Our laboratories draw distilled water, buffer and reagents from shelf containers all day, and the present ones drip and are hard to clean.
We need a 10 L glass aspirator bottle with a stopper and a stopcock near the base, for gravity dispensing into a receiver that stands lower.

1. Volume and cost: 2,000 a year, at a works cost of no more than 100 euros each.
2. Capacity: 10 L with the liquid level below the neck.
3. Shelf space: no more than 260 mm wide, 410 mm deep including the tap, and 460 mm high including the stopper. It must also stand on a plain bench.
4. Mass: no more than 3.6 kg empty.
5. Interchange: neck and stopper to NS 60/46, outlet and tap to NS 29/32, both 1:10 taper to ISO 383, so that our existing ware fits.
6. Delivery: at least 1.5 L a minute from full, with the neck vented. When the flow stops, at least 15 mm of liquid stays over the floor for sediment, but no more than 1 L.
7. Tap: a quarter turn from open to shut, no drip, stays where it is set, and needs no more than 250 N mm to turn.
8. Contents: water, buffers, ethanol and dilute bleach. They must touch no metal or rubber. Liquid head only; no pressure or vacuum.
9. Sterilising: 121 °C steam for 20 minutes, repeatedly.
10. Handling: stands on a 10 degree slope, full or empty. A hand pressing down with 30 N on the end of the tap must neither break it nor tip the bottle, full or empty. An outward tug of 15 N must not pull the tap out.
11. Cleaning: comes fully apart without tools.
12. Maker: a scientific glassworks with a small metal shop. Its blow moulds can form only round shapes, and its skilled flame workers are few, so handwork must be short.

---

**What loads a bottle that holds no pressure**

Ten litres stand about 240 mm above the outlet, or 0.024 bar. On the 29.2 mm joint that pushes the tap outward with 0.0024 N/mm² × 670 mm² = 1.6 N. In the body wall it causes less than 0.1 MPa. Hands, heat and the tap's overhang therefore set the sizes. The hard cases are 30 N on the spout, the 15 N tug and the steam cycle.

**Fitting 10 L under the shelf**

I choose a body 232 mm across at the shoulder and 398 mm high, or 415 mm with the stopper. The room below the neck is a cylinder of π × 110² × 262 mm = 10.0 L, less 0.26 L for the round heel and domed floor, plus 1.4 L in the conical shoulder: about 11.1 L.

The wall is 4.5 mm, thickening to 6.7 mm under the neck. The shell has about 0.28 m² of glass, so 0.28 × 4.5 × 2.23 = 2.8 kg. At 6 mm it alone would weigh 3.7 kg and break the limit.

| Choice | Taken | Alternative | Why the alternative loses |
|---|---|---|---|
| Proportions | 232 mm body | 195 mm body | about 480 mm high for 10 L; the limit is 460 |
| | | 260 mm body | the layer left below the tap grows to about 0.95 L, with next to no margin on the 1 L limit |
| Glass | borosilicate 3.3 | soda-lime | a restrained 50 K difference gives about 40 MPa, against 13 |
| Tap plug | ground glass | PTFE | grows about 0.2 mm in diameter at 121 °C, so in a 1:10 seat it climbs 2 mm or, held down, creeps and is loose once cold |
| Plug retention | O-ring on a ramp | spring and nut | needs a thread on a glass tail and more pieces |
| Tap retention | wire clip | taper friction alone | nothing draws the cone home again after a tug |

**How low the outlet can sit**

The plug's tail reaches 28.5 mm below the flow axis and the spout 28 mm. With the axis at 33.5 mm they clear the bench by 5 and 5.5 mm. Flow stops at the lower edge of the plug's bore, 30.5 mm up. That leaves 21 mm over the top of the domed floor and 26 mm around it, about 0.7 L.

**A bore that delivers**

The 10 L level is about 267 mm above the spout's tip, so the ideal speed is √(2 × 9.81 × 0.267) = 2.3 m/s. A 6 mm bore with a flow coefficient of 0.65 gives about 2.5 L a minute. A 4 mm bore would give 1.1 and fail.

**A plug that turns but does not drip**

Barrel and plug share a 1:10 taper, 19.5 mm at the ports. A plug wedged home would be hard to turn, so it is ground 0.04 mm smaller than its seat and runs on 0.02 mm of silicone grease a side. At 90 degrees, 8.8 mm of ground face separates the plug's countersunk bore from each port. The taper passes right through the barrel, so it wears no step.

The grease wears, so the plug must be drawn down continually. A stock 13 × 4 O-ring sits on a ramp in the tail's groove, at 35 degrees to the axis. Stretched 1 mm on its radius, it tries to shrink up the ramp, presses on a PTFE washer under the barrel and so pulls the plug down with an estimated 20 N. Ring and washer lie outside the liquid's path.

**Keeping the tap in its socket**

One 1.5 mm wire makes the clip. Its arch snaps into a shallow groove on the tap, and its two long legs hook behind the outlet's bead, which is 3 mm high and nearly square at the back. The loops between them are sprung open and draw the joint together with an estimated 11 N, against 1.6 N from the liquid. Fitting stresses the wire to an estimated 1,100 MPa, which calls for hard-drawn 301 rather than 316.

Forced on askew, the clip may let a 15 N tug pull the tap from a full bottle. The glass beside the tap's groove therefore slopes, from 28 mm across at the groove's shoulder to a rounded ridge about 30 mm across, and is meant to shed such a clip. That isn't shown yet. Before release, pull tests with askew clips have to show that each either springs off or holds 15 N; otherwise the ridge must be reshaped.

**The spout as a lever**

The weakest section is the 13 mm waist with its 8 mm bore, 68.5 mm from the spout's tip. At 30 N the stress is 30 × 68.5 / 185 mm³ = 11 MPa. I allow annealed glass 7 MPa for lasting loads, so this is a load for moments only. The program's 50 N acts nearer, 49 mm from the waist, and gives 13 MPa, likewise for moments only. A thicker waist would be stronger, but the 13 mm tube serves both arms and bends easily.

**Making 2,000 a year with few flame workers**

The cost limit and the volume favour moulds for the large and the solid pieces. Flame work is left to the stopcock body and the outlet's seal and foot; the stopper's flats take only a short paddling.

| Piece | Material | Process | What it asks of the shape |
|---|---|---|---|
| Bottle | borosilicate 3.3 | blown in a split mould, socket and foot fused on, annealed, seats and foot's end ground | even wall, 45 mm heel radius, seal rounded inside and out |
| Stopper | borosilicate 3.3 | blown in a split mould, flats paddled hot, annealed, cone ground | round until flatted; hollow open below |
| Stopcock body | borosilicate 3.3 | lathe work from tube, arms fused on, annealed, ground | arms in line, bend radius of 1.5 tube diameters |
| Plug | borosilicate 3.3 | pressed with its handle, annealed, drilled, ground | parting along the handle; taper and groove ground in one holding |
| Washer | PTFE | turned from tube | plain faces |
| Retaining ring | FKM | bought, 13 × 4 | a groove to suit the stock size |
| Joint clip | stainless spring steel 301 | wire former, stress-relieved, passivated | one continuous wire |

All hot work comes before annealing, and all grinding after it.

**Putting it together**

1. Grease the plug and its groove, and lower it into the barrel.
2. Slip the washer over the tail and roll the ring into its groove.
3. Push the greased cone into the outlet, spout down.
4. Press the clip over the joint.
5. Lower the stopper into the neck.
6. Test with water, drain and dry.

**Check against the brief**

| Need | Verdict |
|---|---|
| 1. Cost | Not costed. Moulded bottle, stopper and plug, a stock O-ring and a one-wire clip serve it |
| 2. 10 L | Met: about 11.1 L below the neck |
| 3. Space | Met: 232 wide, 369 deep, 415 mm high; the tap clears the bench by 5 mm |
| 4. Mass | Met: 3.24 kg |
| 5. Joints | Met: NS 60/46 and NS 29/32 |
| 6. Flow | To be tested: about 2.5 L a minute estimated |
| 6. Liquid left | Met: 21 mm at the shallowest, about 0.7 L |
| 7. Tap | Quarter turn met. Drip, holding and torque to be tested: 120 N mm running and 170 to break away estimated |
| 8. Contents | Met: they touch glass and the edge of the grease film |
| 9. Steam | To be tested, with the joints loosened and slow cooling |
| 10. Slope | Met: the empty bottle stays on its ring to about 18 degrees, the full one further |
| 10. 30 N, breakage | To be tested: 11 MPa, for moments only |
| 10. 30 N, tipping | Met: the empty bottle tips at about 42 N, the full one later |
| 10. 15 N tug | To be tested with the clip seated: at least 22 N estimated. **Missed with a clip forced on 5 degrees askew: it may hold only 10 N** |
| 11. No tools | To be tested: rolling the ring off is stiffest, at an estimated 60 N |
| 12. Maker | Round moulds met: bottle and stopper are blown round. Short handwork not shown: the flame work on tap, outlet, foot and flats must be timed and costed before release |

The empty bottle stands on a ring whose edge is 69 mm from its axis, and the spout's tip is at 246 mm. On the ring alone it would tip at about 11 N. To resist 30 N there, that edge would have to lie about 123 mm out, beyond the body itself. A user can't be relied on to steady an empty bottle, so a 6 mm glass foot under the outlet's bead, 144 mm out, ends 1 mm above the bench. When the spout is pressed, the bottle leans less than 1 degree and rests on the foot, with the tap still about 3 mm clear. The bottle's 31.8 N acts about 8 mm out, so it now takes 31.8 × 136 / 102 = 42 N to tip it, or about 40 N with its stopper off. The foot is clear of the clip's legs, and the tap can still be rolled 95 degrees either way in its socket with the clip on.

The model below has the sloping ridge beside the tap's groove; its pull tests are still to be done.

Three trade-offs remain. The plug needs fresh grease as its film wears. The stopper must be eased before dispensing, or the flow gurgles and stops. The clip is kept out of bleach baths.

design.py (build123d, millimetres) builds the pieces and their assembly, and ends with product, the parts list, where each made piece names the folder of its shop programs. Its other words: bodies: what moves as one, the first standing still; joints: a tree, each at 0 in the pose drawn; after: joints that move first; holds_by: the pair that keeps a setting, or hand, or load; loose: taken away before the rest moves; flexible: thin and springy; order: each copy with the way it comes from, and how far; show: about six seconds of the product at work; comes_out: pulls right out; bends: pressed aside as the other moves; carries: the load of its use; yearly: how many are made in a year; spec: the ratings, loads, sizes and flows of such a product; turn: leaves its place by turning.

FILE: design.py
"""Glass aspirator bottle, 10 L, with ground stopper, stopcock and wire joint clip."""
import math

from build123d import *


TAPER = 0.1  # ISO 383: 1 in 10 on the diameter; the stopper's and the stopcock's cones sit home in their sockets
RELIEF = 0.5  # past their ground length the outlet's socket and cone step back, so that they wear no ridge
LEAD = 0.5  # chamfer at the mouth of each seat; the plug's bore is countersunk twice as deep

# Bottle
HEIGHT, BODY_R, BASE_R = 398, 116, 113.5
WALL = 4.5  # the shoulder thickens toward the neck, as blown
HEEL_R, SHOULDER_Z, SHOULDER_R = 45, 269, 24
PUNT, PUNT_R, FOOT_R = 5, 35, 62  # the base is domed inside its standing ring
NECK_Z, NECK_R, NECK_TOP_R = 354, 32, 33.5
LIP_R, LIP_H = 38, 10
NECK_D, NECK_L = 60, 46  # NS 60/46 socket and stopper

# Outlet, along X
OUTLET_Z, OUTLET_X, OUTLET_ROOT = 33.5, 148, 90
OUTLET_R, BEAD_R, BEAD_L, SEAL_R = 17, 20, 7, 4
BEAD_DRAFT, BEAD_EDGE = 0.4, 0.8  # the bead's back is nearly square, for the clip to hook behind
THROAT_R = 2  # fire-polished edge where the outlet leaves the room
PROP_R, PROP_GAP = 3, 1  # a foot under the bead, just clear of the bench, catches the empty bottle when the spout is pressed
JOINT_D, JOINT_L = 29.2, 32  # NS 29/32 socket and cone

# Stopper, from the bottle's rim
HEAD_AF, HEAD_R, HEAD_EDGE, HEAD_TURN = 84, 46, 1.2, 18
WAIST_R, HEAD_UNDER, HEAD_TOP, HEAD_RIM = 28, 7, 17, 6
HOLLOW_R, STOPPER_WALL = 24, 5  # semi-hollow, open below

# Stopcock, from where its passage crosses the barrel
COCK_X = 196
REACH = COCK_X - OUTLET_X
TUBE_R, TUBE_L, WAIST_L = 13, 19, 29
RIDGE_R, RIDGE_L = 15.25, 4  # the cone's bulge slopes from a ridge to its shoulder, and is meant to shed a clip that is set on askew
SHOULDER_H, CLIP_SEAT_R = 1.5, 12.5  # a shallow groove at the shoulder places the clip's arch
ARM_R, ARM_ROOT, ARM_SEAL_R = 6.5, 6, 3
COCK_WALL, BARREL_WALL = 2.5, 2.8
ARM_BORE_R = ARM_R - COCK_WALL
BARREL_TOP, BARREL_END = 22, -19
TOP_BEAD_R, END_BEAD_R, RIM_H = 16.5, 12.5, 5
SPOUT_X, SPOUT_DROP, SPOUT_BEND, TIP_R = 50.5, 28, 19.5, 0.5
KEY_D, BORE = 19.5, 6  # the barrel's 1 in 10 seat at its ports
PORT_START, PORT_END = 12, 15  # each port widens into its arm
PORT = [(0, ARM_ROOT - 1), (BORE / 2, ARM_ROOT - 1), (BORE / 2, PORT_START, 4), (ARM_BORE_R, PORT_END, 4)]

# Plug, washer and retaining ring
FILM = 0.02  # a side: the plug runs on a film of grease, which fills this play and seals it
PLUG_D = KEY_D - 2 * FILM
STEM_R, HANDLE_Z, HANDLE_L, HANDLE_R, HANDLE_END_R = 7, 37, 50, 6, 2.8
KEY_TOP, TAIL_D, TAIL_END = BARREL_TOP + 1.5, 17, -28.5
WASHER_D, WASHER_T = 22, 3
WASHER_BORE = 17.8
RING_BORE, RING_CORD = 13, 4  # drawn at its free size, into the ramp that stretches it
RING_R, RING_Z = (RING_BORE + RING_CORD) / 2, BARREL_END - WASHER_T - RING_CORD / 2
# The groove's lower flank is a greased ramp: the ring, stretched on it under the washer, draws the plug down with about 20 N.
# It takes up a plug that sits 1.4 low or 0.8 high; the sizes scatter by 0.55, and the plug sinks 0.4 as its grease wears
GROOVE_R, GROOVE_TOP, RAMP, RING_STRETCH = 6, BARREL_END - WASHER_T / 2, 35, 1

# Joint clip, from the outlet's mouth, as it sits; its far side mirrors the near one
WIRE, ARCH_X, CLIP_ROLL = 1.5, 8, -15
ARCH_R = CLIP_SEAT_R + WIRE / 2 - 0.2  # arch and long legs are drawn 0.2 into the glass that they press on
LOOP_R, PEAK_R = 3, 2
CLIP_BENDS = [  # one side, from the crown: turn, bend, radius, straight
    (0, 106, ARCH_R, 2),  # arch that snaps into the stopcock's groove
    (180, 26, LOOP_R, 6.5),  # flare that leads the tube in
    (-38, 165, LOOP_R, 33),  # lower loop and middle leg
    (236, 157, PEAK_R, 44),  # upper loop, and the long leg that hooks behind the socket's bead
]


def taper_r(d, z):
    """Radius of a ground cone or socket at z from where it measures d; it widens with z."""
    return (d + TAPER * z) / 2


def mouth(r, z, stock=0):
    """The end of a bore's profile: a chamfered mouth of radius r at z."""
    return [(r - TAPER * LEAD / 2 - stock, z - LEAD - stock), (r + LEAD + 1, z + 1), (0, z + 1)]


def turned(profile, axis=Axis.Z):
    """A half section through (r, z) or (r, z, corner radius), revolved about the axis that z runs along."""
    with BuildPart() as solid:
        with BuildSketch(Plane(axis.position, x_dir=(0, 1, 0), z_dir=Vector(0, 1, 0).cross(axis.direction))) as section:
            Polygon(*[point[:2] for point in profile], align=None)
            for r, z, radius in (point for point in profile if len(point) == 3):
                fillet(section.vertices().sort_by_distance((r, z, 0))[0], radius)
        revolve(axis=axis)
    return solid.part


# Throughout, stock is what the hot work leaves on a face for grinding.
def bottle_profiles(stock=0):
    """Outside and room of the bottle."""
    lip_z, throat = HEIGHT - LIP_H, -NECK_L - 3
    outer = [(0, PUNT), (PUNT_R, PUNT, 60), (FOOT_R, 0, 40), (BASE_R, 0, HEEL_R), (BODY_R, SHOULDER_Z, SHOULDER_R),
             (NECK_R, NECK_Z, 8), (NECK_TOP_R, lip_z - 1, 2), (LIP_R, lip_z + 1, 2.5), (LIP_R, HEIGHT, 3), (0, HEIGHT)]
    room = [(0, PUNT + WALL), (PUNT_R, PUNT + WALL, 60), (FOOT_R, WALL, 40), (BASE_R - WALL, WALL, HEEL_R - WALL),
            (BODY_R - WALL, SHOULDER_Z - 2, SHOULDER_R - WALL), (taper_r(NECK_D, throat) - stock, HEIGHT + throat, 6),
            *mouth(NECK_D / 2, HEIGHT, stock)]
    return outer, room


def outlet_profiles(stock=0):
    """Outside and bore of the outlet socket, from the bottle's axis."""
    bead_x, seat_x, seat_r, start = OUTLET_X - BEAD_L, OUTLET_X - JOINT_L, taper_r(JOINT_D, -JOINT_L), OUTLET_ROOT - 1
    outer = [(0, OUTLET_ROOT), (OUTLET_R, OUTLET_ROOT), (OUTLET_R, bead_x - BEAD_DRAFT, WIRE / 2), (BEAD_R, bead_x, BEAD_EDGE),
             (BEAD_R, OUTLET_X, 2), (0, OUTLET_X)]
    bore = [(0, start), (seat_r + RELIEF, start), (seat_r + RELIEF, seat_x - 1.5, 2), (seat_r - stock, seat_x),
            *mouth(JOINT_D / 2, OUTLET_X, stock)]
    return outer, bore


def make_bottle():
    outer, room = bottle_profiles()
    socket, bore = outlet_profiles()
    outlet = Axis((0, 0, OUTLET_Z), (1, 0, 0))
    with BuildPart() as bottle:
        add(turned(outer))
        add(turned(socket, outlet))
        fillet(bottle.edges().filter_by(GeomType.BSPLINE), SEAL_R)  # where the socket is fused on
        add(turned(room), mode=Mode.SUBTRACT)
        add(turned(bore, outlet), mode=Mode.SUBTRACT)
        fillet(bottle.edges(Select.LAST).filter_by(GeomType.BSPLINE), THROAT_R)
        root = OUTLET_Z - OUTLET_R  # the foot is sunk into the bead, short of the bore
        prop = [(0, PROP_GAP), (PROP_R, PROP_GAP, 1), (PROP_R, root), (0, root)]
        add(turned(prop, Axis((OUTLET_X - BEAD_L / 2, 0, 0), (0, 0, 1))))
    return bottle.part


def stopper_profiles(stock=0):
    """Outside, before the head's flats, and hollow of the stopper."""
    top, tip, roof = NECK_D / 2 + stock, -NECK_L, HEAD_TOP - STOPPER_WALL
    outer = [(0, tip), (taper_r(NECK_D, tip) + stock, tip, 1), (top, 0), (WAIST_R, top - WAIST_R, 2),
             (WAIST_R, HEAD_UNDER, 3), (HEAD_R, HEAD_TOP - HEAD_RIM), (HEAD_R, HEAD_TOP), (0, HEAD_TOP)]
    hollow = [(0, tip - 1), (HOLLOW_R + 1.5, tip - 1), (HOLLOW_R, tip + 0.5, 2), (WAIST_R - STOPPER_WALL, roof, 4), (0, roof)]
    return outer, hollow


def make_stopper():
    outer, hollow = stopper_profiles()
    with BuildPart() as stopper:
        add(turned(outer))
        with BuildSketch(Plane.XY.offset(HEAD_TOP)) as head:
            RegularPolygon(HEAD_AF / 2, 8, major_radius=False)
            fillet(head.vertices(), 3)
        extrude(amount=-HEAD_TOP - NECK_L, mode=Mode.INTERSECT)
        rim = stopper.edges().filter_by_position(Axis.Z, HEAD_TOP - HEAD_RIM - 2, HEAD_TOP)
        fillet(rim.filter_by(Axis.Z, reverse=True), HEAD_EDGE)
        add(turned(hollow), mode=Mode.SUBTRACT)
    return stopper.part


def barrel_profiles(stock=0):
    """Outside and plug seat of the barrel; its small end is ground flat, for the washer."""
    top, end, face, end_r = BARREL_TOP - RIM_H, BARREL_END + RIM_H, BARREL_END - stock, taper_r(KEY_D, BARREL_END)
    outer = [(0, face), (END_BEAD_R, face, 1.2), (END_BEAD_R, end - 1.5, 2),
             (taper_r(KEY_D, end) + BARREL_WALL, end, 2), (taper_r(KEY_D, top) + BARREL_WALL, top - 1.5, 2),
             (TOP_BEAD_R, top + 1, 2.2), (TOP_BEAD_R, BARREL_TOP, 2.2), (0, BARREL_TOP)]
    seat = [(0, BARREL_END - 1), (end_r + LEAD + 1, BARREL_END - 1), (end_r + TAPER * LEAD / 2 - stock, BARREL_END + LEAD + stock),
            *mouth(taper_r(KEY_D, BARREL_TOP), BARREL_TOP, stock)]
    return outer, seat


def inlet_profiles(stock=0):
    """Outside and bore of the inlet cone, from the barrel's axis toward the bottle."""
    waist, tube, arch, tip = REACH - WAIST_L, REACH - TUBE_L, REACH - ARCH_X, REACH + JOINT_L
    shoulder, bore_r = arch + WIRE / 2, CLIP_SEAT_R - COCK_WALL
    outer = [(0, ARM_ROOT), (ARM_R, ARM_ROOT), (ARM_R, waist - 1, 4), (TUBE_R, tube, 8), (TUBE_R, arch - 3, 3),
             (CLIP_SEAT_R, arch - 0.5, 2), (CLIP_SEAT_R, shoulder, 0.7), (CLIP_SEAT_R + SHOULDER_H, shoulder + 0.2, 0.6),
             (RIDGE_R, REACH - RIDGE_L, 1.5), (JOINT_D / 2 - RELIEF, REACH - 1.5, 1), (JOINT_D / 2 + stock, REACH),
             (taper_r(JOINT_D, -JOINT_L) + stock, tip, 0.5), (0, tip)]
    bore = [*PORT, (ARM_BORE_R, waist, 4), (bore_r, tube + 1, 6), *mouth(bore_r, tip)]
    return outer, bore


def spout_path(start):
    with BuildLine(Plane.XZ) as path:
        FilletPolyline((start, 0), (SPOUT_X, 0), (SPOUT_X, -SPOUT_DROP), radius=SPOUT_BEND)
    return path.wire()


def make_stopcock_body():
    barrel, seat = barrel_profiles()
    inlet, bore = inlet_profiles()
    past_port = PORT_END + 1
    with BuildPart() as body:
        add(turned(barrel))
        add(turned(inlet, -Axis.X))
        with BuildSketch(Plane.YZ.offset(ARM_ROOT)):
            Circle(ARM_R)
        sweep(path=spout_path(ARM_ROOT))
        fillet(body.edges().filter_by(GeomType.BSPLINE), ARM_SEAL_R)  # where the arms are fused on
        add(turned(seat), mode=Mode.SUBTRACT)
        add(turned(bore, -Axis.X), mode=Mode.SUBTRACT)
        add(turned([*PORT, (ARM_BORE_R, past_port), (0, past_port)], Axis.X), mode=Mode.SUBTRACT)
        with BuildSketch(Plane.YZ.offset(past_port)):
            Circle(ARM_BORE_R)
        sweep(path=spout_path(past_port), mode=Mode.SUBTRACT)
        fillet(body.edges().group_by(Axis.Z)[0], TIP_R)  # fire-polished tip
    return body.part


def ramp_z(r):
    """Height of the groove's ramp at a radius."""
    ramp = math.radians(RAMP)
    return RING_Z + ((RING_R + RING_STRETCH - r) * math.cos(ramp) - RING_CORD / 2) / math.sin(ramp)


def key_profile(stock=0):
    """The plug's ground faces, from its end up: lip, ramp, groove, and the taper, which passes right through the barrel."""
    tail, top = TAIL_D / 2, GROOVE_TOP - stock
    profile = [(tail, TAIL_END, 1.5), (tail, ramp_z(tail), 0.6), (GROOVE_R, ramp_z(GROOVE_R), 1), (GROOVE_R, top, 0.8),
               (taper_r(PLUG_D, top), top, 0.3), (taper_r(PLUG_D, KEY_TOP), KEY_TOP, 1.5)]
    return [(r + stock, *rest) for r, *rest in profile]


def make_plug(stock=0, bored=True):
    profile = [(0, TAIL_END), *key_profile(stock), (STEM_R, KEY_TOP + 1.5, 1.5), (STEM_R, KEY_TOP + 6, 6),
               (HANDLE_R / 2, HANDLE_Z - 2), (0, HANDLE_Z - 2)]
    sunk, out = PLUG_D / 2 - 2 * LEAD, PLUG_D / 2 + 1
    bore = [(0, -out), (BORE / 2 + out - sunk, -out), (BORE / 2, -sunk), (BORE / 2, sunk), (BORE / 2 + out - sunk, out), (0, out)]
    left, right = (-HANDLE_L / 2, HANDLE_END_R), (HANDLE_L / 2, HANDLE_END_R)
    with BuildPart() as plug:
        add(turned(profile))
        with BuildSketch(Plane.XZ.shift_origin((0, 0, HANDLE_Z))) as handle:
            with BuildLine():
                ThreePointArc(left, (0, HANDLE_R), right)
                Polyline(left, (left[0], 0), (right[0], 0), right)
            make_face()
            fillet(handle.vertices().group_by(Axis.Y)[-1], 3)
        revolve(axis=Axis((0, 0, HANDLE_Z), (1, 0, 0)))
        fillet(plug.edges().filter_by(GeomType.BSPLINE), 1)
        if bored:
            add(turned(bore, Axis.X), mode=Mode.SUBTRACT)  # in line with the handle, countersunk
    return plug.part


def make_washer():
    with BuildPart() as washer:
        with BuildSketch():
            Circle(WASHER_D / 2)
            Circle(WASHER_BORE / 2, mode=Mode.SUBTRACT)
        extrude(amount=WASHER_T)
    return washer.part


def make_retaining_ring():
    with BuildPart() as ring:
        Torus(RING_R, RING_CORD / 2)
    return ring.part


def clip_path():
    """The wire's centre line, from one free end over the crown to the other."""
    at, way, side = Vector(ARCH_X, 0, ARCH_R), Vector(0, 1, 0), Vector(0, 0, -1)
    with BuildLine() as path:
        for turn, bend, radius, straight in CLIP_BENDS:
            side = side.rotate(Axis((0, 0, 0), way), turn)
            pivot = Axis((0, 0, 0), way.cross(side))
            end = at + (side - side.rotate(pivot, bend)) * radius
            TangentArc(at, end, tangent=way)
            way, side = way.rotate(pivot, bend), side.rotate(pivot, bend)
            at = Line(end, end + way * straight) @ 1
        mirror(about=Plane.XZ)
    return path.wire()


def make_joint_clip():
    path = clip_path()
    with BuildPart() as clip:
        with BuildSketch(Plane(path @ 0, z_dir=path % 0)):
            Circle(WIRE / 2)
        sweep(path=path)
    return clip.part


RIM, MOUTH, COCK = Vector(0, 0, HEIGHT), Vector(OUTLET_X, 0, OUTLET_Z), Vector(COCK_X, 0, OUTLET_Z)

if __name__ == "__main__":
    assembly = Compound(children=[
        Location() * make_bottle(),  # Bottle-1
        Location(RIM) * Rot(0, 0, HEAD_TURN) * make_stopper(),  # Stopper-1
        Location(COCK) * make_stopcock_body(),  # Stopcock body-1
        Location(COCK) * make_plug(),  # Plug-1
        Location(COCK) * Pos(0, 0, BARREL_END - WASHER_T) * make_washer(),  # Washer-1
        Location(COCK) * Pos(0, 0, RING_Z) * make_retaining_ring(),  # Retaining ring-1
        Location(MOUTH) * Rot(CLIP_ROLL, 0, 0) * make_joint_clip(),  # Joint clip-1
    ])

GLASS = {"material": "borosilicate glass 3.3", "finish": "clear"}
CLIP_WAY = Vector(0, 0, 1).rotate(Axis.X, CLIP_ROLL)
STOPPER_OUT, CLIP_OFF, COCK_OUT, RING_OFF, WASHER_OFF, PLUG_OUT = 50, 50, 35, 15, 10, 55  # travels
COCK_ROLL = 95  # either way, until the clip nears the bottle's foot
CLIP_PAIRS = [["Joint clip-1", "Stopcock body-1"], ["Joint clip-1", "Bottle-1"]]
NECK_PAIR, OUTLET_PAIR = ["Stopper-1", "Bottle-1"], ["Stopcock body-1", "Bottle-1"]
TAP_PAIR, RING_PAIR = ["Plug-1", "Stopcock body-1"], ["Retaining ring-1", "Plug-1"]

# Where a hand takes each piece, and what resists it
ON_STOPCOCK = {"grip": "Stopcock body-1", "at": MOUTH + (15, -TUBE_R, 0), "hold": "Bottle-1",
               "by": [OUTLET_PAIR, "grease"], "source": "estimate from practice"}
ON_CLIP = {"grip": "Joint clip-1", "at": MOUTH + (ARCH_X, 0, 0) + CLIP_WAY * ARCH_R, "hold": "Stopcock body-1",
           "by": CLIP_PAIRS, "source": "worked"}
ON_PLUG = {"grip": "Plug-1", "at": COCK + (15, 0, HANDLE_Z), "hold": "Stopcock body-1",
           "by": [TAP_PAIR, "grease"], "source": "running torque worked, breakaway estimated"}
ON_STOPPER = {"grip": "Stopper-1", "at": (RIM + (0, -HEAD_AF / 2, HEAD_TOP - HEAD_RIM / 2)).rotate(Axis.Z, HEAD_TURN + 22.5),
              "hold": "Bottle-1", "by": [NECK_PAIR, "grease"], "source": "weight worked, the rest estimated"}
ON_RING = {"grip": "Retaining ring-1", "at": COCK + (0, -RING_R - RING_CORD / 2, RING_Z), "hold": "Stopcock body-1",
           "by": [RING_PAIR], "source": "worked"}

product = {
    "name": "Glass aspirator bottle with stopcock, 10 L",
    "yearly": 2000,
    "pieces": {
        "Bottle": {"folder": "bottle", **GLASS},
        "Stopper": {"folder": "stopper", **GLASS},
        "Stopcock body": {"folder": "stopcock_body", **GLASS},
        "Plug": {"folder": "plug", **GLASS},
        "Washer": {"folder": "washer", "material": "PTFE", "finish": "white plastic"},
        "Retaining ring": {"bought": f"ORING {RING_BORE}x{RING_CORD}", "material": "rubber FKM", "finish": "black rubber"},
        "Joint clip": {"folder": "joint_clip", "material": "stainless spring steel 301", "finish": "stainless steel", "flexible": True},
    },
    "bodies": {"bottle": ["Bottle-1"], "stopper": ["Stopper-1"], "clip": ["Joint clip-1"], "stopcock": ["Stopcock body-1"],
               "plug": ["Plug-1"], "washer": ["Washer-1"], "ring": ["Retaining ring-1"]},
    "joints": [
        {"name": "stopper", "type": "turn-slide", "on": "bottle", "moves": "stopper", "at": RIM, "axis": [0, 0, 1],
         "range": [0, STOPPER_OUT], "loose": True, "holds_by": NECK_PAIR},
        {"name": "clip", "type": "turn-slide", "on": "stopcock", "moves": "clip", "at": MOUTH, "axis": CLIP_WAY, "about": [1, 0, 0],
         "range": {"slide": [0, CLIP_OFF], "turn": [-COCK_ROLL, COCK_ROLL]}, "comes_out": True, "holds_by": CLIP_PAIRS[0]},
        # Only drawing the stopcock needs the clip off; it rolls in its socket with the clip on
        {"name": "stopcock", "type": "turn-slide", "on": "bottle", "moves": "stopcock", "at": MOUTH, "axis": [1, 0, 0],
         "range": {"slide": [0, COCK_OUT], "turn": [-COCK_ROLL, COCK_ROLL]}, "comes_out": True,
         "after": {"clip.slide": CLIP_OFF}, "holds_by": OUTLET_PAIR},
        # The plug turns all round with the ring on, open at 0 and shut from 40 to 140; lifted, it strips off a ring that was left on
        {"name": "tap", "type": "turn-slide", "on": "stopcock", "moves": "plug", "at": COCK, "axis": [0, 0, 1],
         "range": [0, PLUG_OUT], "comes_out": True, "holds_by": TAP_PAIR},
        # Ring and washer turn with the plug
        {"name": "ring", "type": "slide", "on": "stopcock", "moves": "ring", "at": COCK + (0, 0, RING_Z), "axis": [0, 0, -1],
         "range": [0, RING_OFF], "comes_out": True, "holds_by": RING_PAIR},
        {"name": "washer", "type": "slide", "on": "stopcock", "moves": "washer", "at": COCK + (0, 0, GROOVE_TOP), "axis": [0, 0, -1],
         "range": [0, WASHER_OFF], "comes_out": True, "after": {"ring": RING_OFF}, "holds_by": ["Retaining ring-1", "Washer-1"]},
    ],
    "bends": [*CLIP_PAIRS, RING_PAIR],
    "order": [
        {"put": ["Bottle-1"]},
        {"group": "stopcock", "steps": [
            {"put": ["Stopcock body-1"]},
            {"put": ["Plug-1"], "from": [0, 0, 1], "travel": PLUG_OUT},
            {"put": ["Washer-1"], "from": [0, 0, -1], "travel": WASHER_OFF},
            {"put": ["Retaining ring-1"], "from": [0, 0, -1], "travel": RING_OFF}]},
        {"put": ["@stopcock"], "from": [1, 0, 0], "travel": COCK_OUT},
        {"put": ["Joint clip-1"], "from": CLIP_WAY, "travel": CLIP_OFF},
        {"put": ["Stopper-1"], "from": [0, 0, 1], "travel": STOPPER_OUT},
    ],
    "show": [
        {"move": {"tap.turn": 90}, "seconds": 1},
        {"move": {"stopper.turn": 25}, "seconds": 0.5},
        {"move": {"stopper.slide": STOPPER_OUT}, "seconds": 1.2},
        {"move": {"tap.turn": 0}, "seconds": 1},
        {"move": {"tap.turn": 90}, "seconds": 1},
        {"move": {"stopper.slide": 0, "stopper.turn": 0}, "seconds": 1.3},
    ],
    "carries": [{"on": ["Bottle-1"], "newtons": 100}],
    "spec": {
        "size": [369, 232, 415], "grams": 3240,
        "mates": [["Bottle-1", "NS 29/32 socket"], ["Stopcock body-1", "NS 29/32 cone"]],
        "wetted": ["Bottle-1", "Stopper-1", "Stopcock body-1", "Plug-1"],
        "meets": ["water", "ethanol", "bleach", "autoclave"], "range_c": [0, 121],
        "loads": [{"in": "Bottle-1", "bar": 0.03},
                  {"on": "Stopcock body-1", "newtons": 50, "way": [0, 0, -1], "at": COCK + (SPOUT_X - SPOUT_BEND, 0, ARM_R)},
                  {"on": "Plug-1", "newtons": 100, "way": [0, 0, -1], "at": COCK + (0, 0, HANDLE_Z + HANDLE_R)}],
        "flows": [{"of": "water", "bar": 0.03, "in": MOUTH - (JOINT_L - 2, 0, 0), "out": COCK + (SPOUT_X, 0, 2 - SPOUT_DROP),
                   "open": {"tap.turn": 0}, "shut": {"tap.turn": 90}, "bore": BORE}],
        "acts": [
            {"act": "ground joint: seat the stopcock", "joint": "stopcock.slide", "from": COCK_OUT, "to": 0, **ON_STOPCOCK,
             "curve": [[COCK_OUT, 0.3], [2, 0.5], [0.3, 4], [0, 15]]},
            {"act": "spring clamp: press the clip on", "joint": "clip.slide", "from": CLIP_OFF, "to": 0, **ON_CLIP,
             "curve": [[CLIP_OFF, 0], [32, 0], [18, 1], [13, 5], [9, 11], [6, 7], [3, 5], [0, 6]]},
            {"act": "shut the tap", "joint": "tap.turn", "from": 0, "to": 90, **ON_PLUG,
             "curve": [[0, 0], [2, 170], [8, 120], [90, 120]]},
            {"act": "twist the stopper free", "joint": "stopper.turn", "from": 0, "to": 25, **ON_STOPPER,
             "curve": [[0, 0], [2, 600], [6, 300], [25, 250]]},
            {"act": "ground joint: lift the stopper", "joint": "stopper.slide", "from": 0, "to": STOPPER_OUT, **ON_STOPPER,
             "curve": [[0, 0], [0.2, 8], [1, 2], [STOPPER_OUT, 2]]},
            {"act": "open the tap", "joint": "tap.turn", "from": 90, "to": 0, **ON_PLUG,
             "curve": [[90, 0], [88, 170], [82, 120], [0, 120]]},
            {"act": "ground joint: lower the stopper", "joint": "stopper.slide", "from": STOPPER_OUT, "to": 0, **ON_STOPPER,
             "curve": [[STOPPER_OUT, -2], [1, -2], [0, 3]]},
            {"act": "lift", "mate": "bench", "from": 0, "to": 100, "grip": "Bottle-1", "at": RIM - (0, NECK_TOP_R, 2 * LIP_H),
             "by": ["weight"], "source": "worked", "curve": [[0, 0], [1, 32], [100, 32]]},  # empty; 130 N when full
            {"act": "spring clamp: pull the clip off", "joint": "clip.slide", "from": 0, "to": CLIP_OFF, **ON_CLIP,
             "curve": [[0, 0], [0.5, 12], [2, 16], [5, 9], [9, 0.5], [26, 0], [CLIP_OFF, 0]]},
            {"act": "ground joint: draw the stopcock", "joint": "stopcock.slide", "from": 0, "to": COCK_OUT, **ON_STOPCOCK,
             "curve": [[0, 0], [0.2, 15], [1, 1], [COCK_OUT, 0.3]]},
            {"act": "roll the ring off", "joint": "ring", "from": 0, "to": RING_OFF, **ON_RING,
             "curve": [[0, 0], [1.2, 60], [3, 25], [5.5, 0], [RING_OFF, 0]]},
            {"act": "ground joint: lift the plug to clean and grease it", "joint": "tap.slide", "from": 0, "to": PLUG_OUT, **ON_PLUG,
             "curve": [[0, 0], [0.2, 5], [1, 0.5], [PLUG_OUT, 0.5]]},
        ],
    },
}
